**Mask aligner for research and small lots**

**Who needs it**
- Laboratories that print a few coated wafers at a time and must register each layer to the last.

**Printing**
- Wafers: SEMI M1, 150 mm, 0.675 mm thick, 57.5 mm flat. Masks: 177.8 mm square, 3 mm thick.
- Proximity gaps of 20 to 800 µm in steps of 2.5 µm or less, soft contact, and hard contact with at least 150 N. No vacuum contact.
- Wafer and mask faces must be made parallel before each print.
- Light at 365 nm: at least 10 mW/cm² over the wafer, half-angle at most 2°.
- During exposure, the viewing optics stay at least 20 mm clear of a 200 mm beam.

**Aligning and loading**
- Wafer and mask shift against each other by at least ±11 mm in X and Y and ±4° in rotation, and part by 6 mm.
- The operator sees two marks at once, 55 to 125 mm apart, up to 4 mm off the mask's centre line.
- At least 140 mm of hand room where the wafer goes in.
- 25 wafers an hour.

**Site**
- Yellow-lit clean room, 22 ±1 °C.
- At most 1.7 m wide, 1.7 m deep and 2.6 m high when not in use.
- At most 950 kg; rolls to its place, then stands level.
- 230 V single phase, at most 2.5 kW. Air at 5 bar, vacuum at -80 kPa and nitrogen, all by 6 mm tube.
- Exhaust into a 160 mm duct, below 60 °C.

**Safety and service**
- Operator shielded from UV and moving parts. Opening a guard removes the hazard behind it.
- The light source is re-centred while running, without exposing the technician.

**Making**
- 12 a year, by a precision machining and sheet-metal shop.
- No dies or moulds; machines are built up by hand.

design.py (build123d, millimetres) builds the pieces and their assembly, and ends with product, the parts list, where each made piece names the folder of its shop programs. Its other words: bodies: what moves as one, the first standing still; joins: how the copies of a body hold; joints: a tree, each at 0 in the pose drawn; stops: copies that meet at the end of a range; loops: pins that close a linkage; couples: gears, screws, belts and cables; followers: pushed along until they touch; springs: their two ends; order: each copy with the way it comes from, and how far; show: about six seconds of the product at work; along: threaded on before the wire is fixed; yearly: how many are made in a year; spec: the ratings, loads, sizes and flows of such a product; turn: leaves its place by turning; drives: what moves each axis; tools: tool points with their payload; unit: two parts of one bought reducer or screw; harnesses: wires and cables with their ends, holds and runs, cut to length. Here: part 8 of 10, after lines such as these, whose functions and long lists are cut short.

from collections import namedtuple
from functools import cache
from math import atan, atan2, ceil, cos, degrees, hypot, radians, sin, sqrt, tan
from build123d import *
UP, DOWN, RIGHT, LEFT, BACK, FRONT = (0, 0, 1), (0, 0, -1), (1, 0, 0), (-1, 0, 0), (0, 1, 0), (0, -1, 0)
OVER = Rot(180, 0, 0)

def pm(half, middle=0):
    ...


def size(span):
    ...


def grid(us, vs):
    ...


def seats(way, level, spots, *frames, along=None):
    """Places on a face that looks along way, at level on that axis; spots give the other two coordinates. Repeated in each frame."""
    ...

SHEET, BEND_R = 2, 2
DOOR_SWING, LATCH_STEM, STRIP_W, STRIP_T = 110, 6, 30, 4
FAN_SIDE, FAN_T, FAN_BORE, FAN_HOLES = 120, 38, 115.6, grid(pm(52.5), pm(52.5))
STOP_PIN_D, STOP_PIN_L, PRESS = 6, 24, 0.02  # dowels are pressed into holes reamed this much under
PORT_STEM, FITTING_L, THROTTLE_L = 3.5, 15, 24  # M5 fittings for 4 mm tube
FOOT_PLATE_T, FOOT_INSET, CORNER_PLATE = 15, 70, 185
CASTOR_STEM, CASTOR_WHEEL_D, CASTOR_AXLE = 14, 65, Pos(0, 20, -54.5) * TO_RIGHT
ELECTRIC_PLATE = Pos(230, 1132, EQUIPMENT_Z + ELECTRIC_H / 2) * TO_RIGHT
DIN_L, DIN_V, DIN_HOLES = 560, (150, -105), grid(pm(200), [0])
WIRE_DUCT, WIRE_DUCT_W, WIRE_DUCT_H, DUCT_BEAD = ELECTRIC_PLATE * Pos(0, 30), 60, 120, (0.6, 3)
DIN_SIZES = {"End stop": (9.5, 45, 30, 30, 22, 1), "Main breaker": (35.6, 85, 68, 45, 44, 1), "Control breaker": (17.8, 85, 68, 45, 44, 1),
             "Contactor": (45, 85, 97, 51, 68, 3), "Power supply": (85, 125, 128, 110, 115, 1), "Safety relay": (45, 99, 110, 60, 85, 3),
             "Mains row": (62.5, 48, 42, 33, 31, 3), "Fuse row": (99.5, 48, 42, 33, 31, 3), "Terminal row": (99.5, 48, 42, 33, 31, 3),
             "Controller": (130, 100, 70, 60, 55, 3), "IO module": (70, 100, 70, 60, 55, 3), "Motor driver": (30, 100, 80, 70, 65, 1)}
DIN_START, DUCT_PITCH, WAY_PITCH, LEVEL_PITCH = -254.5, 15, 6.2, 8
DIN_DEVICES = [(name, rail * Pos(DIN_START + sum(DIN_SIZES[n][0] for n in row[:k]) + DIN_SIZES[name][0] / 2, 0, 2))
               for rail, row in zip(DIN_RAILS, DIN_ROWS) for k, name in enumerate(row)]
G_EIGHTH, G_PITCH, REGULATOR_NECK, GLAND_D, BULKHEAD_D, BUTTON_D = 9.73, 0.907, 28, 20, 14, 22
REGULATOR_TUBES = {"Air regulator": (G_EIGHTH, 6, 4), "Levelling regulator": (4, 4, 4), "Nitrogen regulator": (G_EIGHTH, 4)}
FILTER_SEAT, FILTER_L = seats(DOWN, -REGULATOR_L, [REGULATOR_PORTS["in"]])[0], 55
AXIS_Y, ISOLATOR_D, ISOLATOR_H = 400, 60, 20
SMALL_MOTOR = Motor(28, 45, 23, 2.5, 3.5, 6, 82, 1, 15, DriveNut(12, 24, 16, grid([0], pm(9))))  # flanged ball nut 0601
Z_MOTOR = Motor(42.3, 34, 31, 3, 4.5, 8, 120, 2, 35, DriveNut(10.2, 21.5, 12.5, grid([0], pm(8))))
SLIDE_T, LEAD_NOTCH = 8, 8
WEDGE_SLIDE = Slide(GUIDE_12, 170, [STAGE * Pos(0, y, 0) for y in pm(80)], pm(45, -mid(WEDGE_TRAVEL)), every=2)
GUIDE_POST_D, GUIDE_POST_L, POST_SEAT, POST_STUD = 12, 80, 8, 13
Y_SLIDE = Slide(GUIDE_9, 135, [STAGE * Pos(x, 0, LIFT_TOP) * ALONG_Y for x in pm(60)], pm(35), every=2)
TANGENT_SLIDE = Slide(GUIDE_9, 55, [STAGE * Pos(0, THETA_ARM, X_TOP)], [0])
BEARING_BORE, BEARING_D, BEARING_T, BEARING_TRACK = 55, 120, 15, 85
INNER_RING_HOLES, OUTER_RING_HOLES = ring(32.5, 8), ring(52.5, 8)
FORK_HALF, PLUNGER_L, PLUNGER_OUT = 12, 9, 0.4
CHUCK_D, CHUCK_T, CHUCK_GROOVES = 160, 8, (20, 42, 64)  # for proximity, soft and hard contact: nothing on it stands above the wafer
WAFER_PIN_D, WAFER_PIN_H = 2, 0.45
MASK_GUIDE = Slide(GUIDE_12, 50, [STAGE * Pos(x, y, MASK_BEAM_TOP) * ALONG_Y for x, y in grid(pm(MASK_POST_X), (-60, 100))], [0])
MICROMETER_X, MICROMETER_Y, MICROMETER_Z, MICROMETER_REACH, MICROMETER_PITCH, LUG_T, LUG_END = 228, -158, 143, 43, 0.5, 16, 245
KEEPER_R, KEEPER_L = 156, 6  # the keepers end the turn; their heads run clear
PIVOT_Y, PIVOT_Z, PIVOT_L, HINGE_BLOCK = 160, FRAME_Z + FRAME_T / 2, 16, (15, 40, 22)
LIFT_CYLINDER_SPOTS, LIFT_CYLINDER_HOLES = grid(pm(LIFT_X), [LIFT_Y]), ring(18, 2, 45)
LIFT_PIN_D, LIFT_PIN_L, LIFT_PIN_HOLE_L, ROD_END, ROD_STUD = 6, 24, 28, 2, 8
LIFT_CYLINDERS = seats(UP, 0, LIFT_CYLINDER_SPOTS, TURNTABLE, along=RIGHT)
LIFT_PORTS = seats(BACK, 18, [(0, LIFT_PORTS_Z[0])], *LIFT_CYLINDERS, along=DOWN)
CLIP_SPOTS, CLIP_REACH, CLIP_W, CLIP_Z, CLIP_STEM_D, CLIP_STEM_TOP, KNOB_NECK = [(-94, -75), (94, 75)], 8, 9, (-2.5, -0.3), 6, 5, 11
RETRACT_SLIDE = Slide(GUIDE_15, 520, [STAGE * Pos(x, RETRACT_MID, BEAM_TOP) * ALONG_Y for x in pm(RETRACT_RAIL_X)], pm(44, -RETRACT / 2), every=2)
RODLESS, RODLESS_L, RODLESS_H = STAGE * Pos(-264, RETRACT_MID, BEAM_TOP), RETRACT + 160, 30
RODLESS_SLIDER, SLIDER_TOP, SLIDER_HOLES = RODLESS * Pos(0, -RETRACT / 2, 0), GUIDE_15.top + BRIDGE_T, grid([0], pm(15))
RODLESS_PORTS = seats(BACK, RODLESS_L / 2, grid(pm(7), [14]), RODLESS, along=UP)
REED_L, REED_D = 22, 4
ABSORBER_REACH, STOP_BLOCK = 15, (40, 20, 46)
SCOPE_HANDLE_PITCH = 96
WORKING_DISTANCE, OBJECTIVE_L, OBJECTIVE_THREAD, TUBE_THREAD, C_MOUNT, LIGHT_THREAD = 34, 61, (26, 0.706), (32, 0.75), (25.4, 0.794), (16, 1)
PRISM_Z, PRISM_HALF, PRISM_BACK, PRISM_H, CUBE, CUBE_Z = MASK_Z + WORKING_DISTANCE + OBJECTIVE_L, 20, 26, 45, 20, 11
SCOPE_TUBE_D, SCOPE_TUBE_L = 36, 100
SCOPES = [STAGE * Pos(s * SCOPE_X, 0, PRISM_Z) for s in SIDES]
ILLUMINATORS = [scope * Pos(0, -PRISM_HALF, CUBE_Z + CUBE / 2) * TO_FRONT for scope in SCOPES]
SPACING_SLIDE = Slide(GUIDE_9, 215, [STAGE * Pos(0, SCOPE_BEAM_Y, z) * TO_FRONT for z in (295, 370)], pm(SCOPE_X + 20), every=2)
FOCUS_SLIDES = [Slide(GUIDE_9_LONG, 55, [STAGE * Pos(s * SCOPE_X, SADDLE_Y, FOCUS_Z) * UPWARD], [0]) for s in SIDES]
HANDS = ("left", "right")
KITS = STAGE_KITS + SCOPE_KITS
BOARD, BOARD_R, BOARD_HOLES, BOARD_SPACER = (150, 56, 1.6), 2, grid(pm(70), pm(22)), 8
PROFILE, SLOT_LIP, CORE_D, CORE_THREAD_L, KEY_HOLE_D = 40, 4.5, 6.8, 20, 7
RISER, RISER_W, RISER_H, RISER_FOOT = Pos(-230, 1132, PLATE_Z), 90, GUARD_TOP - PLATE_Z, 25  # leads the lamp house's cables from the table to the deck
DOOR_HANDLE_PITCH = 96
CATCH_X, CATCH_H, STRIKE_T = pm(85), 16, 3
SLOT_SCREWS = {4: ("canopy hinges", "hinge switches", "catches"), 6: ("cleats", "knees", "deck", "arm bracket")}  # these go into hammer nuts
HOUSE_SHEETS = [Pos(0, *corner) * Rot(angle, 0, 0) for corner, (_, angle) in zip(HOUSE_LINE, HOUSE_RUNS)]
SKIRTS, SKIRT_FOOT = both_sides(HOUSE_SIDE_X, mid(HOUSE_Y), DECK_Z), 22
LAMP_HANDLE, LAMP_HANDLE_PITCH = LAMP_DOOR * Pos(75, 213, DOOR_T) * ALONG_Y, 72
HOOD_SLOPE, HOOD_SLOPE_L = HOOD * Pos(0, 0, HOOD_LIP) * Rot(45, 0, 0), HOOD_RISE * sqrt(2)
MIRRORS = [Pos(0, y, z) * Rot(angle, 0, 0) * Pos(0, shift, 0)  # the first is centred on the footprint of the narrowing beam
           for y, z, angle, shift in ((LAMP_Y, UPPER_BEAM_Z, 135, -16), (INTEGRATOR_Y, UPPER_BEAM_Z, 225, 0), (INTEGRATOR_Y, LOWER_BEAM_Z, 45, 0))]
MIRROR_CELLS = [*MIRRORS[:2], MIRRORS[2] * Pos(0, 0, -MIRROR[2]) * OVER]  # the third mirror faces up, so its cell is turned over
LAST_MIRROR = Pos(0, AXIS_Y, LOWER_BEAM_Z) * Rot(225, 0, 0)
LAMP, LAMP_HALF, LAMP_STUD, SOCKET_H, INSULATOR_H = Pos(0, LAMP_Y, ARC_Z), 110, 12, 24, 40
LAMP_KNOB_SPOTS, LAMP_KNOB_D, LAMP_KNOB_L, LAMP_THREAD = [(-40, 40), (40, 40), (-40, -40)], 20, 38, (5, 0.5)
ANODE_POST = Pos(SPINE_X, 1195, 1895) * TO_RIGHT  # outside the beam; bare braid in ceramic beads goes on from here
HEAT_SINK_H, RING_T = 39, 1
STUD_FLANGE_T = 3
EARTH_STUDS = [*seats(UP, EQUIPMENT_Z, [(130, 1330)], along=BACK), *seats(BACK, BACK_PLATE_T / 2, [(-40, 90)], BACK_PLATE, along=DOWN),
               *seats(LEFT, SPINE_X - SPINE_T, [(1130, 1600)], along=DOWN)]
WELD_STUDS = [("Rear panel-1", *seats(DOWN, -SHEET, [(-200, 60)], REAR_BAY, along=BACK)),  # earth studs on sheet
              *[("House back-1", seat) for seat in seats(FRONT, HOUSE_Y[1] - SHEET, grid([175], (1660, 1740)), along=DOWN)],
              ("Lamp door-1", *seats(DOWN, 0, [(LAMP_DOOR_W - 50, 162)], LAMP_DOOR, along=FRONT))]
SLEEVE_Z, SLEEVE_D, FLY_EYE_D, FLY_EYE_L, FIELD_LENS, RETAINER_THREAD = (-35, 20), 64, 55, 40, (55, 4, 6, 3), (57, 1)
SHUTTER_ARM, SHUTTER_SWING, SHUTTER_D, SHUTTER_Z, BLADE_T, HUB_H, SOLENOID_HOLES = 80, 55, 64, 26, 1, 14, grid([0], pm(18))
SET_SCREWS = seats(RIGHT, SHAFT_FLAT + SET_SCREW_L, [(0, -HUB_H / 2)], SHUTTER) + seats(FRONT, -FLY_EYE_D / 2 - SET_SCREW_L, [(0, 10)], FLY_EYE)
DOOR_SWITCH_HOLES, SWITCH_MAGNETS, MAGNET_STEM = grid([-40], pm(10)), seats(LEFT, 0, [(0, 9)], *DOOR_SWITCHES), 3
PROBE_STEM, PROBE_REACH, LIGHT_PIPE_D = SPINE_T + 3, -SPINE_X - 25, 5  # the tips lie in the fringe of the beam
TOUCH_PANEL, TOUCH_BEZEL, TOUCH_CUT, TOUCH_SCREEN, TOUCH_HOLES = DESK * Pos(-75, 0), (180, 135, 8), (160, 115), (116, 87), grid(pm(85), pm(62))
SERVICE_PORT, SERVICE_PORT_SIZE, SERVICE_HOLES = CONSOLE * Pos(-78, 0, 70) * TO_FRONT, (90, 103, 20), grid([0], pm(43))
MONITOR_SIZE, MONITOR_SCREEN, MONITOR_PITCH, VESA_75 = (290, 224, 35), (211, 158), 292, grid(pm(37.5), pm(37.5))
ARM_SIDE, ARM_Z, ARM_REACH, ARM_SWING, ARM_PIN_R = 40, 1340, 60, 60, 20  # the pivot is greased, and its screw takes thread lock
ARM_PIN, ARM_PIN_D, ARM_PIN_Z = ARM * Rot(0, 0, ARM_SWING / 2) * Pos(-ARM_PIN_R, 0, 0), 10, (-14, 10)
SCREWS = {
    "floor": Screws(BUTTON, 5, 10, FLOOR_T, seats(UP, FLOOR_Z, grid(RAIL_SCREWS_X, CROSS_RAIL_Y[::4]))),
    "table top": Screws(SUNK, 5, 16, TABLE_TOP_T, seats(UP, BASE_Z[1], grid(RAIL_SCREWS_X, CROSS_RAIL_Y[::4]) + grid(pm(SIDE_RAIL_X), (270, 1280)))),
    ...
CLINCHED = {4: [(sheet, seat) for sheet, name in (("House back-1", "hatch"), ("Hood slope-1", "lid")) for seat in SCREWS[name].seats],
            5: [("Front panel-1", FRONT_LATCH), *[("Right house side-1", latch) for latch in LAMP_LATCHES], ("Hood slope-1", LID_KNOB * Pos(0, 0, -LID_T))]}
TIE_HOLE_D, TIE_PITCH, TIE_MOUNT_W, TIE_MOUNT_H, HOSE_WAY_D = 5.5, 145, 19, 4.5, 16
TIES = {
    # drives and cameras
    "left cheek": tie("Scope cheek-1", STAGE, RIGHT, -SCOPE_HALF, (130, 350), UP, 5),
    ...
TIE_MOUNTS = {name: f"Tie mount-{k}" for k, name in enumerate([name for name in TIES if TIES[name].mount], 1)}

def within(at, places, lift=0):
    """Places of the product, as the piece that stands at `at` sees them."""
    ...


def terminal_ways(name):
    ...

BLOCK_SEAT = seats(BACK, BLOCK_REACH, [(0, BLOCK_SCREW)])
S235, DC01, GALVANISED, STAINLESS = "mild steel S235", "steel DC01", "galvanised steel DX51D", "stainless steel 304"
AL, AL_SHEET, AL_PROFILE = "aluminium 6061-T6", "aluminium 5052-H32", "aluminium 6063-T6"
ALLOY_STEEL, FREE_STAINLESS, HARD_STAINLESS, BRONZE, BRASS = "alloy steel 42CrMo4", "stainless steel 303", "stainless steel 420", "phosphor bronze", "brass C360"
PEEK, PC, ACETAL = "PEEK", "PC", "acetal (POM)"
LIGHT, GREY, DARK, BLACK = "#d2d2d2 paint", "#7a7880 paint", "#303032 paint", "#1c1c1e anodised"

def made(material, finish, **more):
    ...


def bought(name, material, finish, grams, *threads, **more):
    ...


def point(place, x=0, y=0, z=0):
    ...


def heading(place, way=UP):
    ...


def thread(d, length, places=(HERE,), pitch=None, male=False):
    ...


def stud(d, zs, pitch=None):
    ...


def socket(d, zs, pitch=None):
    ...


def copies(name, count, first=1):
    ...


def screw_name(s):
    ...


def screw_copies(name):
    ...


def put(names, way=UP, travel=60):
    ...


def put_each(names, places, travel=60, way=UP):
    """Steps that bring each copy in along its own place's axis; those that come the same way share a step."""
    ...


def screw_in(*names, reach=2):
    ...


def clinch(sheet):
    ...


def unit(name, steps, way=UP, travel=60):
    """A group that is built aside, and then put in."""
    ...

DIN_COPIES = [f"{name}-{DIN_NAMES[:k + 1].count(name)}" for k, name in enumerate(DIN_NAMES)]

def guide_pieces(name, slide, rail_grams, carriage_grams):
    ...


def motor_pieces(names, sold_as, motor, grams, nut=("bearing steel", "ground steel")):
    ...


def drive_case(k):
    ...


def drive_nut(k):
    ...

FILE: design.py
def mirror_steps(k):
    mirror = MIRRORS[k - 1]
    cell = unit(f"cell {k}", [put(f"Mirror cell-{k}"), put(f"Cold mirror-{k}", MIRROR_CELLS[k - 1] * OVER)], mirror)
    return unit(f"mirror {k}", [put(f"Mirror mount-{k}"), put(copies("Tilt spring", 3, 3 * k - 2), mirror), *cell, *screw_in(f"tilt {k}")], RIGHT)


OPTICS_STEPS = [
    put("Lamp base-1"), put(["Spine-1", "Igniter-1", *copies("Shelf pillar", 2), *copies("Tilt spring", 3, 14)]), *screw_in("spine", "igniter"),
    put("Lamp foot-1"), put(copies("Lamp knob", 3), DOWN),
    put("Insulator-1"), put("Lamp socket-1"), put(["Lamp shelf-1", "Optic shelf-1"], RIGHT), *screw_in("shelves", "pillars"),
    put("Collector-1", UP, 130), *screw_in("collector"), put("Arc lamp-1", UP, 210), put("Lamp heat sink-1"), put(["Insulator-2", "Door switch-2"], RIGHT, 20),
    put("Integrator sleeve-1"), *screw_in("sleeve"), put("Retainer cushion-2"), put("Field lens-1"), put("Fly eye-1"), put("Retainer cushion-1"), put("Lens retainer-1"),
    put(["Shutter solenoid-1", "Solenoid shaft-1"], DOWN), *screw_in("solenoid"), put("Shutter hub-1"), *put_each(copies("Set screw M4x8", 2), SET_SCREWS, 12),
    put("Shutter blade-1"), *screw_in("blade"), put("Baffle-1", RIGHT, 400), *screw_in("baffle"),
    *mirror_steps(1), *mirror_steps(2), *mirror_steps(3), *screw_in("mounts"), put("Heat dump-1", RIGHT), *screw_in("heat dump"), put("Thermostat-1", UP, 20),
    put(copies("Photodiode", 2), RIGHT, 20), put("Door switch-1", FRONT, 20), *screw_in("door switch"),
    put("Blower-1", RIGHT, 200), put("Air duct-1", RIGHT, 100), *screw_in("air duct", "blower"),
]
HOOD_STEPS = [
    put("Hood-1"), put("Hood back-1", BACK), put("Hood floor-1", DOWN), put("Hood lip-1", FRONT), *unit("hood slope", [put("Hood slope-1"), *clinch("Hood slope-1")], HOOD_SLOPE),
    *unit("collimator", [put("Lens cell-1"), put("Collimating lens-1"), put("Lens cushion-1")], DOWN), *screw_in("lens cell"),
    *unit("lid", [put("Hood lid-1"), put(copies("Tilt spring", 4, 10), LAST_MIRROR),
                  *unit("large cell", [put("Large mirror cell-1"), put("Large mirror-1", HOOD_SLOPE)], LAST_MIRROR), *screw_in("last tilt")], HOOD_SLOPE),
    *screw_in("lid"), put("Lid screw-1", HOOD_SLOPE),
]
HOUSE_STEPS = [
    put(["Left house side-1", "Right house side-1"]), *clinch("Right house side-1"), put("Hinge strip-1", LEFT),
    *[put(f"House {face}-1", place) for face, place in zip(("front", "slope", "roof"), HOUSE_SHEETS)],
    *unit("house back", [put("House back-1"), put(copies("Weld stud", 2, 2), FRONT), *clinch("House back-1")], HOUSE_SHEETS[3]),
    *put_each(copies("House skirt", 2), SKIRTS), put(["Fan frame-2", "Fan rotor-2"], DOWN), *screw_in("lamp fan"), put("Exhaust port-1"), *screw_in("port"),
]


SCREEN_BLUE = "#049ed6 plastic"
BALL_GUIDE = "preloaded ball guide set: hardened linear shaft 12 x 88 with M8 end, long flanged linear ball bush 12 x 21 x 57"
THIN_BEARING = "thin-section four-point ball bearing 250 x 266 x 8, preloaded, sealed, clean-room grease"
LIFT_ACTUATOR = "compact air cylinder 20 x 25 with rubber bumpers, M6 rod end, with reed switch 24 V 50 mA"
VACUUM_PIECES = ["Manifold-1", "Levelling plate-1", "Chuck-1", "Mask holder-1", "Turntable-1", "Mask frame-1"]


PIECES = {
    **{screw_name(s): {"bought": f"{s.kind} M{s.m}x{s.length}"} for s in SCREWS.values()},
    **dict.fromkeys(["Side rail", "Top side rail", "Cross rail", "Post", "Mid post", "Rear post"], made(S235, GREY)),
    **dict.fromkeys(["Front foot plate", "Mid foot plate", "Rear foot plate"], made(S235, GREY, threads=socket(16, pm(FOOT_PLATE_T / 2)))),
    **dict.fromkeys(["Table top", "Shelf", "Shelf gusset"], made(S235, DARK)),
    **dict.fromkeys(["Front panel", "Rear panel", "Front door", "Door infill"], made(DC01, LIGHT)),
    "Front hinge strip": made(S235, LIGHT),
    "Corner cover": made(DC01, GREY),
    "Side panel": made(DC01, "#665a7c paint"),
    **dict.fromkeys(["Floor", "Rail strip"], made(S235, "zinc steel")),
    "Table plate": made(AL, "#b8862a anodised"),
    "Tube plug": bought("ribbed square tube plug 50 x 50, wall 3.2 to 5", "HDPE", "black plastic", 11),
    "Levelling foot": bought("levelling foot M16 x 90, base 75, rubber pad, 800 kg", "steel", "blackened steel", 520, stud(16, (42, 135))),
    "Nut M16": {"bought": "ISO4032 M16"},
    **{f"Clinch nut M{m}": {"bought": f"CLINCH M{m}"} for m in CLINCHED},
    "Castor fork": bought("low stem castor 65 x 37, M16, nylon, 300 kg", "zinc steel", "zinc steel", 420, stud(16, (0, CASTOR_STEM))),
    "Castor wheel": bought("low stem castor 65 x 37, M16, nylon, 300 kg", "PA6", "dark grey plastic", 140),
    "Flush pull": bought("snap-in flush pull 125 x 80", "ABS", "#55525a plastic", 45),
    "Hinge fixed leaf": bought("stepped stop hinge 60 x 60, 110 degrees", "stainless steel 304", "stainless steel", 55),
    "Hinge door leaf": bought("stepped stop hinge 60 x 60, 110 degrees", "stainless steel 304", "stainless steel", 50),
    "Black hinge fixed leaf": bought("stepped stop hinge 60 x 60, 110 degrees, black", "stainless steel 304", "black paint", 55),
    "Black hinge door leaf": bought("stepped stop hinge 60 x 60, 110 degrees, black", "stainless steel 304", "black paint", 50),
    "Front latch stud": bought("friction turn latch, wing 80 x 64", "zinc steel", "chrome", 12, stud(5, (-LATCH_STEM, 0))),
    "Front latch lever": bought("friction turn latch, wing 80 x 64", "PA6", "light grey plastic", 30),
    **dict.fromkeys(["Electric plate", "Air plate", "Cable riser"], made(GALVANISED, "zinc steel")),
    "Manifold": made(AL, "aluminium"),
    "DIN rail": bought("top-hat rail 35 x 7.5, 560 long", "zinc steel", "zinc steel", 190),
    "Wire duct": bought("slotted wiring duct 60 x 120, 560 long", "PVC", "grey plastic", 250),
    "Duct lid": bought("snap-on lid for wiring duct 60, 560 long", "PVC", "grey plastic", 90),
    "End stop": bought("rail end clamp 9.5", "PA6", "grey plastic", 12),
    "Main breaker": bought("circuit breaker 2-pole C13 230 V, rail clip", "PA6-GF30 V0", "light grey plastic", 136),
    "Control breaker": bought("circuit breaker 1-pole C6 230 V, rail clip", "PA6-GF30 V0", "light grey plastic", 70),
    "Contactor": bought("contactor 3-pole 25 A with mirror contact, coil 24 V DC, rail clip", "PA6-GF30 V0", "light grey plastic", 254),
    "Power supply": bought("rail power supply 24 V 20 A 480 W, rail clip", "aluminium", "aluminium", 1040),
    "Safety relay": bought("safety relay 24 V, 2 in, 3 out 8 A, feedback loop, rail clip", "PA6-GF30 V0", "yellow plastic", 370),
    "Mains row": bought("terminal block 9 x 6 mm2 32 A 400 V, three wires a side, with earth terminals and end plates, rail clip", "PA6-GF30 V0", "grey plastic", 110),
    "Fuse row": bought("three-level terminal block 15 x 6 mm2: 5 x 20 fuses on a 24 V bar, over two bridged 0 V levels, rail clip", "PA6-GF30 V0", "grey plastic", 230),
    "Terminal row": bought("terminal block 15 x 2.5 mm2, three wires a side, rail clip", "PA6-GF30 V0", "grey plastic", 150),
    "Controller": bought("PLC CPU with two bus ports, 14 in, 10 out, 130 wide, 24 V, rail clip", "PC V0", "light grey plastic", 520),
    "IO module": bought("PLC input and output module, 16 in, 16 protected 2 A outputs, 70 wide, 24 V, rail clip", "PC V0", "light grey plastic", 300),
    "Motor driver": bought("closed-loop stepper driver 24 V 2 A with field bus, rail clip", "PC V0", "black plastic", 170),
    "Lamp supply": bought("arc lamp supply 230 V, 750 to 1250 W, constant intensity", "steel", "light grey paint", 23000),
    "Vision computer": bought("fanless vision computer 24 V 60 W", "aluminium", "black paint", 4500),
    "Pressure gauge": bought("back-entry pressure gauge 40, 0 to 10 bar, G1/8", "brass", "black paint", 72, stud(G_EIGHTH, (-10, 0), G_PITCH)),
    "Vacuum gauge": bought("back-entry pressure gauge 40, vacuum -1 to +0.6 bar, G1/8", "brass", "black paint", 72, stud(G_EIGHTH, (-10, 0), G_PITCH)),
    "Gauge socket": bought("push-in fitting, female G1/8, 4 mm tube", "brass", "nickel", 14, socket(G_EIGHTH, (-9, 0), G_PITCH)),
    **{name: bought(f"panel pressure regulator {kind}", "aluminium", "grey plastic", 160, stud(REGULATOR_NECK, (-SHEET, 10), 1),
                    thread(G_EIGHTH, 14, [FILTER_SEAT] if G_EIGHTH in REGULATOR_TUBES[name] else [], G_PITCH)) for name, kind in zip(REGULATOR_TUBES, (
        "0.5 to 7 bar, with back flow, G1/8 and 6 mm push-in", "0.2 to 3 bar, with back flow, 4 mm push-in", "0.02 to 0.5 bar, G1/8 and 4 mm push-in"))},
    "Regulator nut": bought("panel nut M28 x 1", "PA6", "black plastic", 4, socket(REGULATOR_NECK, (0, 6), 1)),
    "Solenoid valve": bought("direct-acting sub-base solenoid valve 4/2, vacuum to 7 bar, 24 V 2 W, with port seals", "aluminium", "light grey plastic", 75),
    "Retract valve": bought("direct-acting sub-base solenoid valve 4/3, exhaust centre, two coils 24 V 2 W, with port seals", "aluminium", "light grey plastic", 105),
    "Lift valve": bought("direct-acting sub-base solenoid valve 4/3, closed centre, poppet seats, two coils 24 V 2 W, with port seals", "aluminium", "light grey plastic", 105),
    "Silencer": bought("sintered exhaust silencer M5", "sintered bronze", "bronze", 4, stud(5, (-PORT_STEM, 0))),
    "Pressure switch": bought("miniature pressure switch M5 with sealing washer, -1 to 10 bar, 24 V 50 mA", "PBT-GF30", "black plastic", 6, stud(5, (-PORT_STEM, 0))),
    "Line filter": bought("in-line gas filter 0.01 micron, G1/8, 6 mm push-in", "PC", "light grey plastic", 14, stud(G_EIGHTH, (-6, 0), G_PITCH)),
    "Shut-off valve": bought("bulkhead hand slide valve 3/2, lockable, vents its outlet, M14 x 1, 6 mm push-in", "brass", "nickel", 70, stud(BULKHEAD_D, (-14, 0), 1)),
    "Fan frame": bought("axial fan 120 x 120 x 38 with brushless motor, 24 V 7 W, 185 m3/h, stall alarm output, metal frame and finger guard", "aluminium", "black paint", 260, thread(4, 5, seats(DOWN, 0, FAN_HOLES))),
    "Fan rotor": bought("axial fan 120 x 120 x 38 with brushless motor, 24 V 7 W, 185 m3/h, stall alarm output, metal frame and finger guard", "aluminium", "black paint", 124),
    "Cable gland": bought("cable gland M20 x 1.5", "PA6", "black plastic", 12, stud(GLAND_D, (-14, 0), 1.5)),
    "Gland nut": bought("lock nut M20 x 1.5", "PA6", "black plastic", 3, socket(GLAND_D, (0, 5), 1.5)),
    "Bulkhead union": bought("push-in bulkhead union M14 x 1, 6 mm tube", "brass", "nickel", 26, stud(BULKHEAD_D, (-14, 0), 1)),
    "Bulkhead nut": bought("panel nut M14 x 1", "brass", "nickel", 4, socket(BULKHEAD_D, (0, 4), 1)),
    "Main switch": bought("lockable isolator switch 2-pole 20 A 230 V with earth terminal, 22 mm hole", "PA6", "red plastic", 110, stud(BUTTON_D, (-14, 0), 1.5)),
    "Panel nut": bought("panel nut M22 x 1.5", "PA6", "grey plastic", 4, socket(BUTTON_D, (0, 6), 1.5)),
    "Inlet elbow": bought("swivel push-in elbow G1/8, 6 mm tube", "brass", "nickel", 14, stud(G_EIGHTH, (-6, 0), G_PITCH)),
    "Push-in fitting": bought("straight push-in fitting M5 with sealing washer, 4 mm tube", "brass", "nickel", 3.5, stud(5, (-PORT_STEM, 0))),
    "Throttle": bought("two-way throttle fitting (meter-in and meter-out) M5 with sealing washer, 4 mm tube", "brass", "nickel", 8, stud(5, (-PORT_STEM, 0))),
    "Tie mount": bought("self-adhesive cable tie mount 19 x 19", "PA6", "black plastic", 0.7),
    "Grommet": bought("snap-in grommet for a 42 hole, bore 38", "PA6", "black plastic", 5),
    "Table grommet": bought("snap-in grommet for an 80 hole, bore 76, grip 40", "PA6", "black plastic", 25),
    "Deck grommet": bought("snap-in grommet for a 50 hole, bore 46, grip 30", "PA6", "black plastic", 12),
    "Earth stud": bought("earth stud M5 with serrated flange, lock washer and nut", "brass", "nickel", 5.5, stud(5, (-6, 0))),
    "Weld stud": bought("flanged earth weld stud M5 with lock washer and nut", "mild steel", "copper", 4),
    "Stage base": made(AL, "#aaa870 anodised"),
    "Stopper": made(AL, "#343438 anodised"),
    "Wedge": made(ALLOY_STEEL, "#b03030 paint"),
    "Limit flag": made(STAINLESS, "stainless steel"),
    "Limit sensor": bought("slotted photo sensor, gap 5, 24 V 30 mA, with lead", "PC V0", "black plastic", 3.5),
    **dict.fromkeys(["Lift table", "Lift cheek"], made(AL, "#303088 anodised")),
    **dict.fromkeys(["Z bracket", "Z nut block", "Motor bracket", "Nut bracket", "Tangent slider", "Theta table", "Pin block", "Levelling plate", "X plate",
                     "Micrometer bracket", "Spring seat", "Turntable finger", "Hinge block", "Mask holder"], made(AL, BLACK)),
    "Y plate": made(AL, "#6a5848 anodised"),
    "Chuck": made(AL, "#4a4a4c anodised"),
    "Preload rod": made(FREE_STAINLESS, "stainless steel", threads=stud(6, (-11, -2))),
    "Levelling pin": made(HARD_STAINLESS, "ground steel"),
    "Brake piston": made(FREE_STAINLESS, "stainless steel"),
    "Brake shoe": made(BRONZE, "bronze"),
    **dict.fromkeys(["Preload spring", "Brake spring", "Hold down spring", "Return spring", "Clip spring"], made(STAINLESS, "stainless steel")),
    "Mask post": made(AL, "#6c7084 anodised"),
    **dict.fromkeys(["Left mask beam", "Right mask beam", "Mask slide", "Turntable"], made(AL, "#70148c anodised")),
    "Mask frame": made(AL, "#c8b0bc anodised"),
    "Frame grip": made(AL, "#143c18 anodised"),
    "Mask clip": made(PEEK, "beige plastic"),
    "Isolator": bought("rubber vibration isolator 60 x 20, M10 stud and socket, 80 kg", "zinc steel", "black rubber", 230, stud(10, (-15, 0)), socket(10, (6, ISOLATOR_H))),
    "Buffer": bought("rubber buffer 25 x 15, M6 stud", "rubber NR", "black rubber", 16, stud(6, (-10, 0))),
    "Sensor box": bought("sensor distribution box 16-way, 24 V", "ABS", "light grey plastic", 320),
    "Stop pin": {"bought": f"ISO2338 {STOP_PIN_D}x{STOP_PIN_L}"},
    "Tangent pin": {"bought": "ISO2338 6x16"},
    "Mask pin": {"bought": "ISO2338 3x8"},
    **guide_pieces("Wedge", WEDGE_SLIDE, 110, 34),
    **guide_pieces("Stage", Y_SLIDE, 51, 16),
    **guide_pieces("Tangent", TANGENT_SLIDE, 21, 16),
    **guide_pieces("Mask", MASK_GUIDE, 33, 34),
    **motor_pieces(("Z motor", "Z screw", "Z nut"), "lead screw stepper motor 17 x 34, Tr8 x 2, 120 long, 24 V 1.3 A, encoder", Z_MOTOR, (214, 39, 9), (BRONZE, "bronze")),
    **motor_pieces(("Axis motor", "Ball screw", "Ball nut"), "ball screw servo stepper motor 11 x 45, 6 x 1, 82 long, 24 V 1 A, encoder", SMALL_MOTOR, (150, 21, 14)),
    "Guide post": bought(BALL_GUIDE, "bearing steel", "ground steel", 82, stud(8, (-POST_SEAT - POST_STUD, -POST_SEAT))),
    "Ball bush": bought(BALL_GUIDE, "bearing steel", "#1c1c58 paint", 105),
    "Follower stud": bought("cam follower 13 x 9, M5", "bearing steel", "ground steel", 5, stud(5, (-13, 0))),
    "Follower roller": bought("cam follower 13 x 9, M5", "bearing steel", "ground steel", 7),
    "Theta outer ring": bought("bolted crossed roller bearing 55 x 120 x 15, static 29.5 kN", "bearing steel", "ground steel", 631),
    "Theta inner ring": bought("bolted crossed roller bearing 55 x 120 x 15, static 29.5 kN", "bearing steel", "ground steel", 369, thread(5, BEARING_T, seats(UP, BEARING_T, INNER_RING_HOLES))),
    "Ball plunger": bought("spring ball plunger M4 x 9, 8 to 14 N, with thread lock", "stainless steel 303", "stainless steel", 0.7, stud(4, (2 * PLUNGER_OUT, PLUNGER_L))),
    "Elbow": bought("miniature banjo elbow fitting M5 with sealing washers, 4 mm tube", "brass", "nickel", 4, stud(5, (-PORT_STEM, 0))),
    "Feed seal": bought("O-ring 5 x 1", "rubber NBR", "black rubber", 0.02),
    "Air tube": bought("inflatable silicone ring 94 x 6 with stem, 3 bar", "silicone", "white rubber", 6),
    "Piston seal": {"bought": "ORING 36x2"},
    "Tube union": bought("union, barb for 2.5 bore to 4 mm push-in", "brass", "nickel", 4),
    "Wafer pin": {"bought": f"ISO2338 {WAFER_PIN_D}x{CHUCK_T}"},
    "Wafer": bought("silicon wafer 150", "crystal silicon", "chrome", 28, prop=True),
    "Photomask": bought("photomask 7 inch x 3", "quartz glass", "clear", 209, prop=True),
    "Micrometer sleeve": bought("micrometer head, large thimble, 0.5 pitch, M12 x 1 stem", "stainless steel 303", "chrome", 90, stud(12, (-LUG_T, 0), 1), socket(8, (0, 30), MICROMETER_PITCH)),
    "Micrometer thimble": bought("micrometer head, large thimble, 0.5 pitch, M12 x 1 stem", "aluminium", "black paint", 240, stud(8, (-6, 38), MICROMETER_PITCH)),
    "Keeper screw": bought("socket shoulder screw, shoulder 8 f9 x 6, M6", "alloy steel", "blackened steel", 9, stud(6, (-KEEPER_L - 11, -KEEPER_L))),
    "Pivot screw": bought("socket shoulder screw, shoulder 8 f9 x 16, M6", "alloy steel", "blackened steel", 13, stud(6, (-PIVOT_L - 11, -PIVOT_L))),
    "Lift cylinder": bought(LIFT_ACTUATOR, "aluminium", "aluminium", 120, thread(5, 11, seats(UP, 0, LIFT_CYLINDER_HOLES)),
                            thread(5, 5, within(LIFT_CYLINDERS[0], LIFT_PORTS[:1]))),
    "Lift rod": bought(LIFT_ACTUATOR, "stainless steel 303", "ground steel", 30, stud(6, (ROD_END, ROD_END + ROD_STUD))),
    "Lift yoke": made(HARD_STAINLESS, "stainless steel", threads=socket(6, (0, ROD_STUD + 2))),
    "Lift pin": bought(f"hardened dowel pin {LIFT_PIN_D} x {LIFT_PIN_L}", "bearing steel", "ground steel", 5.3),
    "Mask outer ring": bought(THIN_BEARING, "bearing steel", "ground steel", 175),
    "Mask inner ring": bought(THIN_BEARING, "bearing steel", "ground steel", 205),
    "Clip knob": bought("knurled shoulder thumb screw, head 18, shoulder 5 x 11, M3, with thread lock", "stainless steel 303", "stainless steel", 12, stud(3, (-KNOB_NECK - 6, -KNOB_NECK))),
    "Lift switch": bought(LIFT_ACTUATOR, "PA6", "black plastic", 0.6),
    "Lock cylinder": bought("free-mount air cylinder 10 x 10, spring extended, taper bolt, 4 mm push-in", "aluminium", "#d0bcc8 anodised", 45),
    "Lock bolt": bought("free-mount air cylinder 10 x 10, spring extended, taper bolt, 4 mm push-in", "stainless steel 303", "ground steel", 6),
    "Thumb screw": bought("flat knurled thumb screw M5 x 18", "stainless steel 303", "stainless steel", 15, stud(5, (-18, 0))),
    "Upright": made(AL, "#48404c anodised"),
    **dict.fromkeys(["Back plate", "Left top beam", "Right top beam", "Tie bar", "Stop block", "Bridge", "Scope beam", "Left saddle", "Right saddle",
                     "Left focus plate", "Right focus plate"], made(AL, BLACK)),
    "Drive link": made(STAINLESS, "stainless steel"),
    "Scope cheek": made(AL, "#8a8440 anodised"),
    "Scope nose": made(AL, "#98a8b8 anodised"),

    "Prism block": made(AL, BLACK, threads=socket(TUBE_THREAD[0], (PRISM_H - 9, PRISM_H), TUBE_THREAD[1]) + socket(OBJECTIVE_THREAD[0], (0, 6.5), OBJECTIVE_THREAD[1])
                        + thread(LIGHT_THREAD[0], 5, within(SCOPES[0], ILLUMINATORS[:1]), LIGHT_THREAD[1])),
    "Scope tube": made(AL, BLACK, threads=stud(TUBE_THREAD[0], (-7, -1.5), TUBE_THREAD[1]) + stud(C_MOUNT[0], (SCOPE_TUBE_L + 1.2, SCOPE_TUBE_L + 4), C_MOUNT[1])),
    "Board yoke": made(AL_SHEET, "#98a0b0 anodised"),
    "Light board": made("FR4", "green plastic"),
    **dict.fromkeys(["Cable strap", "Chain tray"], made(DC01, "black paint")),
    "Drag chain": bought("energy chain 18 x 37, R48, 11 links, with end brackets", "PA6-GF30", "black plastic", 150),
    "Chain head": bought("energy chain 18 x 37, R48, 11 links, with end brackets", "PA6-GF30", "black plastic", 14),
    **guide_pieces("Retract", RETRACT_SLIDE, 754, 180),
    **guide_pieces("Spacing", SPACING_SLIDE, 82, 16),
    **guide_pieces("Focus", FOCUS_SLIDES[0], 21, 26),
    "Rodless barrel": bought("rodless air cylinder 12 x 350, with two reed switches 24 V 50 mA", "aluminium", "aluminium", 820, thread(5, 6, within(RODLESS, RODLESS_PORTS))),
    "Rodless slider": bought("rodless air cylinder 12 x 350, with two reed switches 24 V 50 mA", "aluminium", "aluminium", 160, thread(5, 8, seats(UP, SLIDER_TOP, SLIDER_HOLES))),
    "Rodless switch": bought("rodless air cylinder 12 x 350, with two reed switches 24 V 50 mA", "PA6", "black plastic", 0.6),
    "Shock absorber": bought("miniature shock absorber M10 x 1, stroke 7, with lock nut", "alloy steel", "nickel", 26, stud(10, (-STOP_BLOCK[1], ABSORBER_REACH - 4), 1)),
    "Scope handle": bought("bow handle 96 x 12, M4, white", "aluminium", "#f0e0e4 paint", 45, thread(4, 10, seats(DOWN, 0, grid(pm(SCOPE_HANDLE_PITCH / 2), [0])))),
    "Objective": bought("long working distance objective 5x, M26", "brass", "chrome", 230, stud(OBJECTIVE_THREAD[0], (0, 5), OBJECTIVE_THREAD[1])),
    "Beam splitter": bought("beam splitter cube 20", "glass", "clear", 20),
    "Tube lens": bought("achromat 25, focal length 120", "glass", "clear", 8),
    "Camera": bought("C-mount camera 5 MP, USB, 5 V 3 W", "aluminium", "black paint", 80, socket(C_MOUNT[0], (0, 6), C_MOUNT[1])),
    "Illuminator": bought("coaxial LED spot light 630 nm, 3 V 0.7 A, angled head, swivel collar M16 x 1", "aluminium", "black paint", 190, stud(LIGHT_THREAD[0], (-4.5, 0), LIGHT_THREAD[1])),
    "Board spacer": {"bought": f"STANDOFF M3x{SHEET + BOARD_SPACER}"},
    **dict.fromkeys(["Top rail", "Bottom rail", "Canopy rail", "Mid rail", "Canopy post", "Wide post", "Guard post", "Transom"], made(AL_PROFILE, "#2e2e30 anodised")),
    **dict.fromkeys(["Cleat", "Deck"], made(AL, "#38383a anodised")),
    **dict.fromkeys(["Lower guard", "Upper guard", "Rear guard"], made(DC01, "#34263a paint")),
    **dict.fromkeys(["Side pane", "Top pane", "Canopy door"], made(PC, "#7a5068 plastic")),
    "Door strap": made(STAINLESS, "stainless steel"),
    "Door stop": made(ACETAL, "white plastic"),
    "Switch lever": made(AL, "#c8c040 anodised"),
    **{f"Hammer nut M{m}": bought(f"round-ended hammer nut M{m} for slot 8", "mild steel", "zinc steel", 4.6, socket(m, (-5 - SLOT_LIP, 2.2 - SLOT_LIP))) for m in SLOT_SCREWS},
    "Panel block": bought("quarter-turn panel clip block for profile 40, slot 8, with M4 nut", "PA6-GF30", "black plastic", 12, thread(4, 12, BLOCK_SEAT)),
    "Knee bracket": bought("die-cast corner bracket 50 x 50 for profile 40", "aluminium A380", "aluminium", 70),
    "Door handle": bought("bow handle 96 x 14, M4, black", "PA6-GF30", "black plastic", 32, thread(4, 10, seats(DOWN, 0, grid(pm(DOOR_HANDLE_PITCH / 2), [0])))),
    "Door catch": bought("magnetic catch for profile 40, slot 8, with strike, 20 N", "PA6", "black plastic", 26),
    "Catch strike": bought("magnetic catch for profile 40, slot 8, with strike, 20 N", "mild steel", "zinc steel", 3.3, socket(4, (0, STRIKE_T))),
    "Hinge switch": bought("hinge safety switch, 2 NC, 24 V 2 A, M8 socket, long knurled shaft", "PA6-GF30 V0", "#77727c plastic", 130),
    "Switch head": bought("hinge safety switch, 2 NC, 24 V 2 A, M8 socket, long knurled shaft", "PA6-GF30 V0", "black plastic", 50),
    "Switch shaft": bought("hinge safety switch, 2 NC, 24 V 2 A, M8 socket, long knurled shaft", "stainless steel 303", "stainless steel", 23),
    **dict.fromkeys(["House front", "House slope", "House roof", "House back", "Hood slope", "Hood lip", "Hood lid"], made(DC01, "#c8c8c8 paint")),
    **dict.fromkeys(["Left house side", "Right house side", "House skirt", "Lamp door", "Light trap"], made(DC01, "#4c4450 paint")),
    **dict.fromkeys(["Hood", "Hood floor", "Hood back"], made(DC01, "#685c6a paint")),
    "Baffle": made(DC01, "black paint"),
    "Hinge strip": made(S235, "black paint"),
    "Exhaust port": made(AL, "#78787c anodised"),
    "Lamp base": made(AL, BLACK),
    "Lens cell": made(AL, "#5c5cb0 anodised"),
    **dict.fromkeys(["Mirror hatch", "Spine", "Mirror mount", "Mirror cell", "Large mirror cell", "Lamp shelf", "Lamp foot", "Optic shelf", "Shutter hub",
                     "Heat dump", "Air duct"], made(AL, BLACK)),
    "Shelf pillar": made(AL, BLACK, threads=stud(8, (-12, -2.5))),
    "Integrator sleeve": made(AL, BLACK, threads=socket(RETAINER_THREAD[0], (SLEEVE_Z[1] - 9, SLEEVE_Z[1]), RETAINER_THREAD[1])),
    "Lens retainer": made(AL, BLACK, threads=stud(RETAINER_THREAD[0], (0, 6), RETAINER_THREAD[1])),
    "Collector": bought("electroformed ellipsoidal reflector 276, foci 40 and 810, protected UV aluminium coating", "nickel alloy 200", "chrome", 1150),
    **dict.fromkeys(["Lamp socket", "Lamp heat sink"], made(BRASS, "nickel")),
    **dict.fromkeys(["Shutter blade", "Tilt spring"], made(STAINLESS, "stainless steel")),
    "Lamp latch stud": bought("friction turn latch, lever 62 x 18", "zinc steel", "chrome", 12, stud(5, (-LATCH_STEM, 0))),
    "Lamp latch lever": bought("friction turn latch, lever 62 x 18", "aluminium", "#c4b4cc anodised", 22),
    "Lamp door handle": bought("bow handle 72 x 8, M4", STAINLESS, "stainless steel", 42, thread(4, 10, seats(DOWN, 0, grid(pm(LAMP_HANDLE_PITCH / 2), [0])))),
    "Lid screw": bought("tall knurled thumb screw M5 x 10", "brass", "brass", 11, stud(5, (-10, 0))),
    "Collimating lens": bought("plano-convex fused silica lens 280, focal length 900", "quartz glass", "clear", 2200),
    "Lamp knob": bought("tall knurled thumb screw M5 x 0.5 x 38", "stainless steel 303", "stainless steel", 44, stud(LAMP_THREAD[0], (0, LAMP_KNOB_L), LAMP_THREAD[1])),
    "Blower": bought("centrifugal blower 97 x 33, metal case, outlet gasket, 24 V 20 W, 490 Pa, stall alarm output", "aluminium", "black paint", 220),
    "Set screw M4x8": {"bought": "ISO4026 M4x8"},
    "Lens cushion": {"bought": "ORING 275x3", "material": "silicone"},
    "Cold mirror": bought("UV cold mirror 140 x 190 x 6, 45 degrees", "glass", "chrome", 355),
    "Large mirror": bought("UV front-surface mirror 220 x 270 x 6", "glass", "chrome", 795),
    "Field lens": bought("plano-convex fused silica lens 55", "quartz glass", "clear", 25),
    "Retainer cushion": bought("O-ring 52 x 1.5", "rubber FKM", "black rubber", 0.5),
    "Fly eye": bought("fused silica fly-eye integrator 6 x 6, mounted, 55 x 40", "quartz glass", "clear", 205),
    "Arc lamp": bought("mercury short-arc lamp 40 V 1000 W, M8 studs", "quartz glass", "clear", 180, stud(8, (LAMP_HALF, LAMP_HALF + LAMP_STUD)), stud(8, (-LAMP_HALF - LAMP_STUD, -LAMP_HALF))),
    "Insulator": bought("ceramic standoff insulator 32 x 40, M8 stud and socket, 30 kV pulse", "steatite ceramic", "white ceramic", 75, stud(8, (-9, 0)), socket(8, (INSULATOR_H - 18, INSULATOR_H))),
    "Igniter": bought("series igniter for short-arc lamps, 30 A, 25 kV", "aluminium", "black paint", 1100),
    "Shutter solenoid": bought("rotary solenoid actuator 48, 55 degrees, spring return, 24 V 20 W", "steel", "zinc steel", 380, thread(4, 8, seats(UP, 0, SOLENOID_HOLES))),
    "Solenoid shaft": bought("rotary solenoid actuator 48, 55 degrees, spring return, 24 V 20 W", "steel", "ground steel", 14),
    "Door switch": bought("coded magnetic safety switch, 2 contacts, 24 V 0.5 A", "PA6-GF30 V0", "black plastic", 55),
    "Switch magnet": bought("coded actuator magnet, M4 stud", "stainless steel 303", "stainless steel", 10, stud(4, (-MAGNET_STEM, 0))),
    "Thermostat": bought("bimetal thermostat NC 110 C, 250 V 10 A, M4 stud", "brass", "black plastic", 8, stud(4, (-10, 0))),
    "Photodiode": bought("UV photodiode probe with side-looking light pipe, 24 V, M12 x 1, M8 socket", "stainless steel 303", "stainless steel", 44, stud(12, (-PROBE_STEM, 0), 1)),
    "Console shell": made(DC01, "#b8b8b8 paint"),
    **dict.fromkeys(["Left console side", "Right console side", "Console floor", "Console cover"], made(DC01, "#62586a paint")),
    **dict.fromkeys(["Arm bracket", "Monitor arm", "Monitor bar"], made(AL, BLACK)),
    "Console spacer": bought("spacer sleeve 20 x 5.5 x 8", "PA6", "black plastic", 2.6),
    "Touch panel": bought("touch panel 5.7 inch, cut-out 160 x 115, 24 V 6 W", "PC V0", "#3c3c3e plastic", 560, thread(3, 6, seats(DOWN, 0, TOUCH_HOLES))),
    "Touch screen": bought("touch panel 5.7 inch, cut-out 160 x 115, 24 V 6 W", "glass", SCREEN_BLUE, 50),
    "Stop guard": bought("guard ring 75 for emergency stop buttons", "PA6", "#8c8c64 plastic", 26),
    "Stop button": bought("one-piece emergency stop switch 22 mm, head 40, 2 NC, 24 V 3 A", "PA6", "black plastic", 42, stud(BUTTON_D, (-14, 0), 1.5)),
    "Stop head": bought("one-piece emergency stop switch 22 mm, head 40, 2 NC, 24 V 3 A", "PA6", "#b02020 plastic", 14),
    "Legend plate": bought("legend plate 35 x 55 for 22 mm buttons", "ABS", "dark grey plastic", 3),
    "Push button": bought("lit push button 22 mm, 1 NO, 24 V", "PA6", "black plastic", 36, stud(BUTTON_D, (-14, 0), 1.5)),
    "Button cap": bought("lit push button 22 mm, 1 NO, 24 V", "PC", "#901c1c plastic", 4),
    "Service port": bought("front panel interface with cover, USB and network, 90 x 103", "PC V0", "#a8a8a8 plastic", 180, thread(3, 6, seats(DOWN, 0, SERVICE_HOLES))),
    "UV meter": bought("bench UV intensity meter, 230 V 5 W", "aluminium", "#767480 paint", 1100),
    "Meter screen": bought("bench UV intensity meter, 230 V 5 W", "glass", SCREEN_BLUE, 30),
    "Dose controller": bought("bench exposure timer and light integrator, 230 V 15 W", "aluminium", "#767480 paint", 1900),
    "Dose screen": bought("bench exposure timer and light integrator, 230 V 15 W", "glass", SCREEN_BLUE, 57),
    "Dimmer": bought("bench set-point box, two channels 0 to 10 V, 24 V 1 W", "aluminium", "#b8989c paint", 380),
    "Dimmer front": bought("bench set-point box, two channels 0 to 10 V, 24 V 1 W", "ABS", "black plastic", 25),
    "Arm pin": {"bought": f"ISO2338 {ARM_PIN_D}x{size(ARM_PIN_Z)}"},
    "Wave washer": bought("wave spring washer DIN137 B 13 x 24 x 1.2, for M12", "spring steel", "bright steel", 3),
    "Arm pivot": bought("socket shoulder screw, shoulder 12 f9 x 40, M10", "alloy steel", "blackened steel", 60, stud(10, (-ARM_SIDE - 16, -ARM_SIDE))),
    "Monitor": bought("monitor 10.4 inch, VESA 75, 24 V 12 W", "steel", "#38383a paint", 1750, thread(4, 8, seats(DOWN, -MONITOR_SIZE[2], VESA_75))),
    "Monitor screen": bought("monitor 10.4 inch, VESA 75, 24 V 12 W", "glass", SCREEN_BLUE, 165),
}

BODIES = {
    "frame": ["Table top-1"],
    "front door": ["Front door-1", "Door infill-1", *copies("Black hinge door leaf", 2)],
    "front latch": ["Front latch lever-1"],
    "base fan": ["Fan rotor-1"],
    "wedge": ["Wedge-1", "Limit flag-1", "Z nut block-1", "Z nut-1", *copies("Wedge carriage", 4)],
    "wedge screw": ["Z screw-1"],
    "z lift": ["Lift table-1", *copies("Lift cheek", 2), *copies("Ball bush", 4), *copies("Follower stud", 4), *copies("Follower roller", 4),
               *copies("Stage rail", 2), "Stop pin-2", *drive_case(1)],
    "y axis": ["Y plate-1", *copies("Stage carriage", 4), *copies("Stage rail", 2, 3), "Stop pin-3", *drive_nut(1), *drive_case(2)],
    "x axis": ["X plate-1", *copies("Stage carriage", 4, 5), "Tangent rail-1", *copies("Stop pin", 2, 4), "Theta outer ring-1", *drive_nut(2), *drive_case(3)],
    "tangent": ["Tangent slider-1", "Tangent carriage-1", "Tangent pin-1", *drive_nut(3)],
    "theta": ["Theta table-1", "Theta inner ring-1", "Air tube-1", "Tube union-1", "Pin block-1", *copies("Brake shoe", 3), "Brake piston-1", "Piston seal-1", "Brake spring-1",
              *copies("Hold down spring", 3), "Ball plunger-1", "Elbow-1"],
    **{f"level pin {k}": [f"Levelling pin-{k}"] for k in (1, 2, 3)},
    "level": ["Levelling plate-1", "Chuck-1", *copies("Wafer pin", 3), "Wafer-1", "Elbow-2", "Feed seal-1"],
    **{f"{kit.name} screw": [f"Ball screw-{k}"] for k, kit in enumerate(KITS, 1)},
    "y micrometer": ["Micrometer thimble-1"],
    "mask y": ["Mask slide-1", "Mask outer ring-1", *copies("Mask carriage", 4), "Micrometer sleeve-2", *copies("Keeper screw", 2), "Return spring-3"],
    "theta micrometer": ["Micrometer thimble-2"],
    "mask theta": ["Turntable-1", "Turntable finger-1", *copies("Hinge block", 2), *copies("Lift cylinder", 2), *copies("Lock cylinder", 2), *copies("Lift switch", 2),
                   *copies("Throttle", 2), "Mask inner ring-1", "Elbow-4"],
    "frame lift": copies("Lift rod", 2) + copies("Lift yoke", 2),
    **{f"{hand} lock": [f"Lock bolt-{k}"] for k, hand in enumerate(HANDS, 1)},
    "mask frame": ["Mask frame-1", *copies("Pivot screw", 2), "Frame grip-1", "Mask holder-1", *copies("Mask pin", 3), "Photomask-1", *copies("Clip spring", 2),
                   *copies("Thumb screw", 2), *copies("Lift pin", 2), "Elbow-3"],
    **{f"{hand} clip": [f"Mask clip-{k}", f"Clip knob-{k}"] for k, hand in enumerate(HANDS, 1)},
    "retract": ["Bridge-1", *copies("Retract carriage", 4), "Rodless slider-1", "Drive link-1", *copies("Scope cheek", 2), "Scope nose-1", *copies("Scope handle", 2), "Scope beam-1",
                *copies("Stop pin", 2, 8), *copies("Spacing rail", 2), *drive_case(4), *drive_case(5), "Board yoke-1", *copies("Board spacer", 4), "Light board-1",
                "Cable strap-1", "Chain head-1"],
    **{f"{hand} scope": [f"{hand.title()} saddle-1", f"Spacing carriage-{k}", f"Spacing carriage-{k + 2}", f"Focus rail-{k}", f"Stop pin-{9 + k}", *drive_nut(3 + k), *drive_case(5 + k)]
       for k, hand in enumerate(HANDS, 1)},
    **{f"{hand} focus": [f"{hand.title()} focus plate-1", f"Focus carriage-{k}", *drive_nut(5 + k),
                         *[f"{name}-{k}" for name in ("Prism block", "Objective", "Beam splitter", "Illuminator", "Scope tube", "Tube lens", "Camera")]]
       for k, hand in enumerate(HANDS, 1)},
    **{f"{hand} door": [*[f"{name}-{k}" for name in ("Canopy door", "Door strap", "Door stop", "Door handle", "Catch strike", "Switch lever", "Switch shaft")],
                        *copies("Hinge door leaf", 2, 2 * k - 1)] for k, hand in enumerate(HANDS, 1)},
    "lamp door": ["Lamp door-1", "Weld stud-4", "Switch magnet-1", "Light trap-1", "Lamp door handle-1", *copies("Black hinge door leaf", 2, 3)],
    "lower latch": ["Lamp latch lever-1"],
    "upper latch": ["Lamp latch lever-2"],
    "lamp fan": ["Fan rotor-2"],
    "shutter": ["Solenoid shaft-1", "Shutter hub-1", "Set screw M4x8-1", "Shutter blade-1"],
    "monitor arm": ["Monitor arm-1", "Monitor bar-1", *copies("Monitor", 2), *copies("Monitor screen", 2)],
    "stop button": ["Stop head-1"],
    "push button": ["Button cap-1"],
}

# ---------------------------------------------------------------- wiring and hoses
Cable = namedtuple("Cable", "kind start finish cores d", defaults=[(), None])  # cores: (net, amps); ready-made cables and hoses have none
Lead = namedtuple("Lead", "net start finish size amps")
CORE_COLOURS = ("white", "brown", "green", "yellow", "grey", "pink", "blue", "red")  # DIN 47100
MAINS_COLOURS = {"L": "brown", "N": "blue", "PE": "green-yellow"}
DUCT_BEND, DUCT_LEVEL, SOCKET_HEIGHT = 45, 45, 18
PLUG_L = {"RJ45": 25, "pluggable 3.81 4": 10}
HOUSE_PLUG, HOUSE_PLUG_KIND = RISER * Pos(20, 14, 645), "Micro-Fit 2x12"
HOUSE_LOADS = ("lamp door", "hatch", "thermostat", "lamp fan", "blower", "shutter", "dose probe", "meter probe")


def end(on, by, place, at=(0, 0, 0), out=UP, **more):
    return {"on": on, "by": by, "at": point(place, *at), "out": heading(place, out), "row": heading(place, BACK if out[0] else RIGHT), **more}


def lug(on, place):
    return {**end(on, "ring M5", place, out=RIGHT), "row": heading(place)}


def earth_lug(k):
    return lug(f"Earth stud-{k}", EARTH_STUDS[k - 1] * Pos(0, 0, STUD_FLANGE_T))


def sheet_lug(k):
    return lug(f"Weld stud-{k}", WELD_STUDS[k - 1][1] * Pos(0, 0, STUD_FLANGE_T))


def post_lug(layer, angle):
    return {**lug(screw_copies("anode post")[0], ANODE_POST * Pos(0, 0, INSULATOR_H + layer * RING_T) * Rot(0, 0, angle)), "by": "ring M8"}


def motor_lead(on, place, motor, out=RIGHT):
    x, z = motor.side / 2 - LEAD_NOTCH, LEAD_NOTCH - motor.length
    return end(on, "lead", place, (x, 0, z - LEAD_NOTCH / 2) if out == RIGHT else (x + LEAD_NOTCH / 2, 0, z), out)


def reed_lead(on, place):
    return end(on, "lead", place, (REED_L / 2, 0, -REED_D / 2), RIGHT)


def terminal(device, out, shift=0, by="ferrule"):
    """On the upper (BACK) or lower (FRONT) edge of a rail device, in line with a slot of the duct; shift counts slots from its middle."""
    name, place = DIN_DEVICES[DIN_COPIES.index(device)]
    (_, height, _, _, shoulder, _), (u, v, w) = DIN_SIZES[name], point(ELECTRIC_PLATE.inverse() * place)
    at = (DUCT_PITCH * (round(u / DUCT_PITCH) + shift), v + out[1] * height / 2, w + 0.55 * shoulder + 5.5)
    return end(device, by, ELECTRIC_PLATE, at, out, **({} if by == "ferrule" else {"fitted_in_place": True, "keyed": "numbered sleeves"}))


def openings(at_device, nets):
    """An opening of a rail device for each pin, round the end's place. A way of a row carries one net; on the fuse row, 0 V lies on the two levels under the fuses."""
    name, place = DIN_DEVICES[DIN_COPIES.index(at_device["on"])]
    levels, ways, cells = DIN_SIZES[name][-1], terminal_ways(name), []
    for k, net in enumerate(nets):
        like = nets[:k].count(net)
        if name == "Fuse row":
            cells.append(divmod(like, levels - 1) if net == "0V" else (k - nets[:k].count("0V"), levels - 1))
        elif name.endswith("row"):
            taken = sum(ceil(nets.count(other) / levels) for other in set(nets[:nets.index(net)]))
            cells.append((taken + like // levels, like % levels))
        else:
            cells.append(divmod(k, levels))
    (u, v, w), used = point(place.inverse() * Pos(*at_device["at"])), max(cells)[0] + 1
    first = min(max(round(u / WAY_PITCH + (ways - used) / 2), 0), ways - used) - (ways - 1) / 2
    return {str(k): point(place, WAY_PITCH * (first + way), v, w + LEVEL_PITCH * (level - levels // 2)) for k, (way, level) in enumerate(cells, 1)}


def breakout(place, at, along):
    return {"at": point(place, *at), "along": heading(place, along)}


def duct_ways(terminals):
    """The breakouts and runs that lead terminals into the duct and along it, from its front end to its rear."""
    spots = {name: point(WIRE_DUCT.inverse() * Pos(*e["at"])) for name, e in terminals.items()}
    forks = {name: DUCT_BEND * (round(u / DUCT_BEND) - 1) for name, (u, _, _) in spots.items()}
    us = sorted({*forks.values(), *pm(DIN_L // 2)})
    names = dict(zip(us, ["duct front", *[f"duct {j}" for j in range(1, len(us) - 1)], "duct rear"]))
    runs = [{"via": [names[a], b - a, names[b]], "in": "Wire duct-1"} for a, b in zip(us, us[1:])]
    runs += [[name, round(hypot(v, w - DUCT_LEVEL) + (u - forks[name]) / 2) - PLUG_L.get(terminals[name]["by"], 0), names[forks[name]]] for name, (u, v, w) in spots.items()]
    return {name: breakout(WIRE_DUCT, (u, 0, DUCT_LEVEL), RIGHT) for u, name in names.items()}, runs


def covered(cover, *via):
    return {"via": list(via), "cover": cover}


def along_row(row):
    """The ties of a row in turn, with the lengths between them."""
    return [item for name in TIES if name.rpartition(" ")[0] == row for item in (TIE_PITCH, name)][1:]


def hose(start, finish, d=4):
    return Cable(f"PU hose {d}x{4 if d == 6 else 2.5}", start, finish, d=d)


def supply(start, finish, amps, mm2=0.34):
    return Cable(f"2x{mm2} cable", start, finish, [(f"24V {finish}", amps), ("0V", amps)])


def mains(circuit, start, finish, mm2, amps):
    return [Lead(f"{pole} {circuit}", start, finish, f"{mm2} mm2 {MAINS_COLOURS[pole]} 600 V", amps) for pole in ("L", "N")]


def earth(finish, mm2=2.5):
    return Lead("PE", "earth terminals", finish, f"{mm2} mm2 green-yellow 600 V", 0)


def guard_loop(loop, switches):
    """Both channels of a safety circuit pass its switches in turn."""
    return [Cable("4x0.25 cable", f"{loop} terminals", switch, [(f"{loop} {channel}{j}", 0.05) for channel in "AB" for j in (k, k + 1)]) for k, switch in enumerate(switches)]


def harness(name, after, ends, runs, lines, breakouts=None):
    """Pins are taken in the order of the lines; on a terminal row and in an inline plug each wire has its own."""
    pins, wires, cables = {key: [] for key in ends}, [], []

    def pin(key, net):
        if net not in pins[key] or " row-" in ends[key].get("on", "") or "mates" in ends[key]:
            pins[key].append(net)
        return str(len(pins[key]) - pins[key][::-1].index(net))

    for line in lines:
        if isinstance(line, Lead):
            wires.append([line.net, *[f"{key}.{pin(key, line.net.split('>')[k])}" for key, k in ((line.start, 0), (line.finish, -1))], line.size, line.amps])
        else:
            cores = [[net, pin(line.start, net), pin(line.finish, net), MAINS_COLOURS.get(net.split()[0], colour), amps] for (net, amps), colour in zip(line.cores, CORE_COLOURS)]
            cables.append({"kind": line.kind, "from": line.start, "to": line.finish, **({"cores": cores} if cores else {}), **({"d": line.d} if line.d else {})})
    ends = {key: {**e, "pins": openings(e, pins[key])} if e.get("by") == "ferrule" and e["on"] in DIN_COPIES else e for key, e in ends.items()}
    stops = [stop for run in runs for stop in (run["via"] if isinstance(run, dict) else run)]
    ties = {key: {"tie": TIE_MOUNTS.get(key, t.on), **breakout(t.place, (0, 0, TIE_MOUNT_H * t.mount + t.d / 2 + 0.5), RIGHT)} for key, t in TIES.items() if key in stops}
    return {"name": name, "after": after, "ends": ends, "holds": {**ties, **(breakouts or {})}, "runs": runs, "wires": wires, "cables": cables}
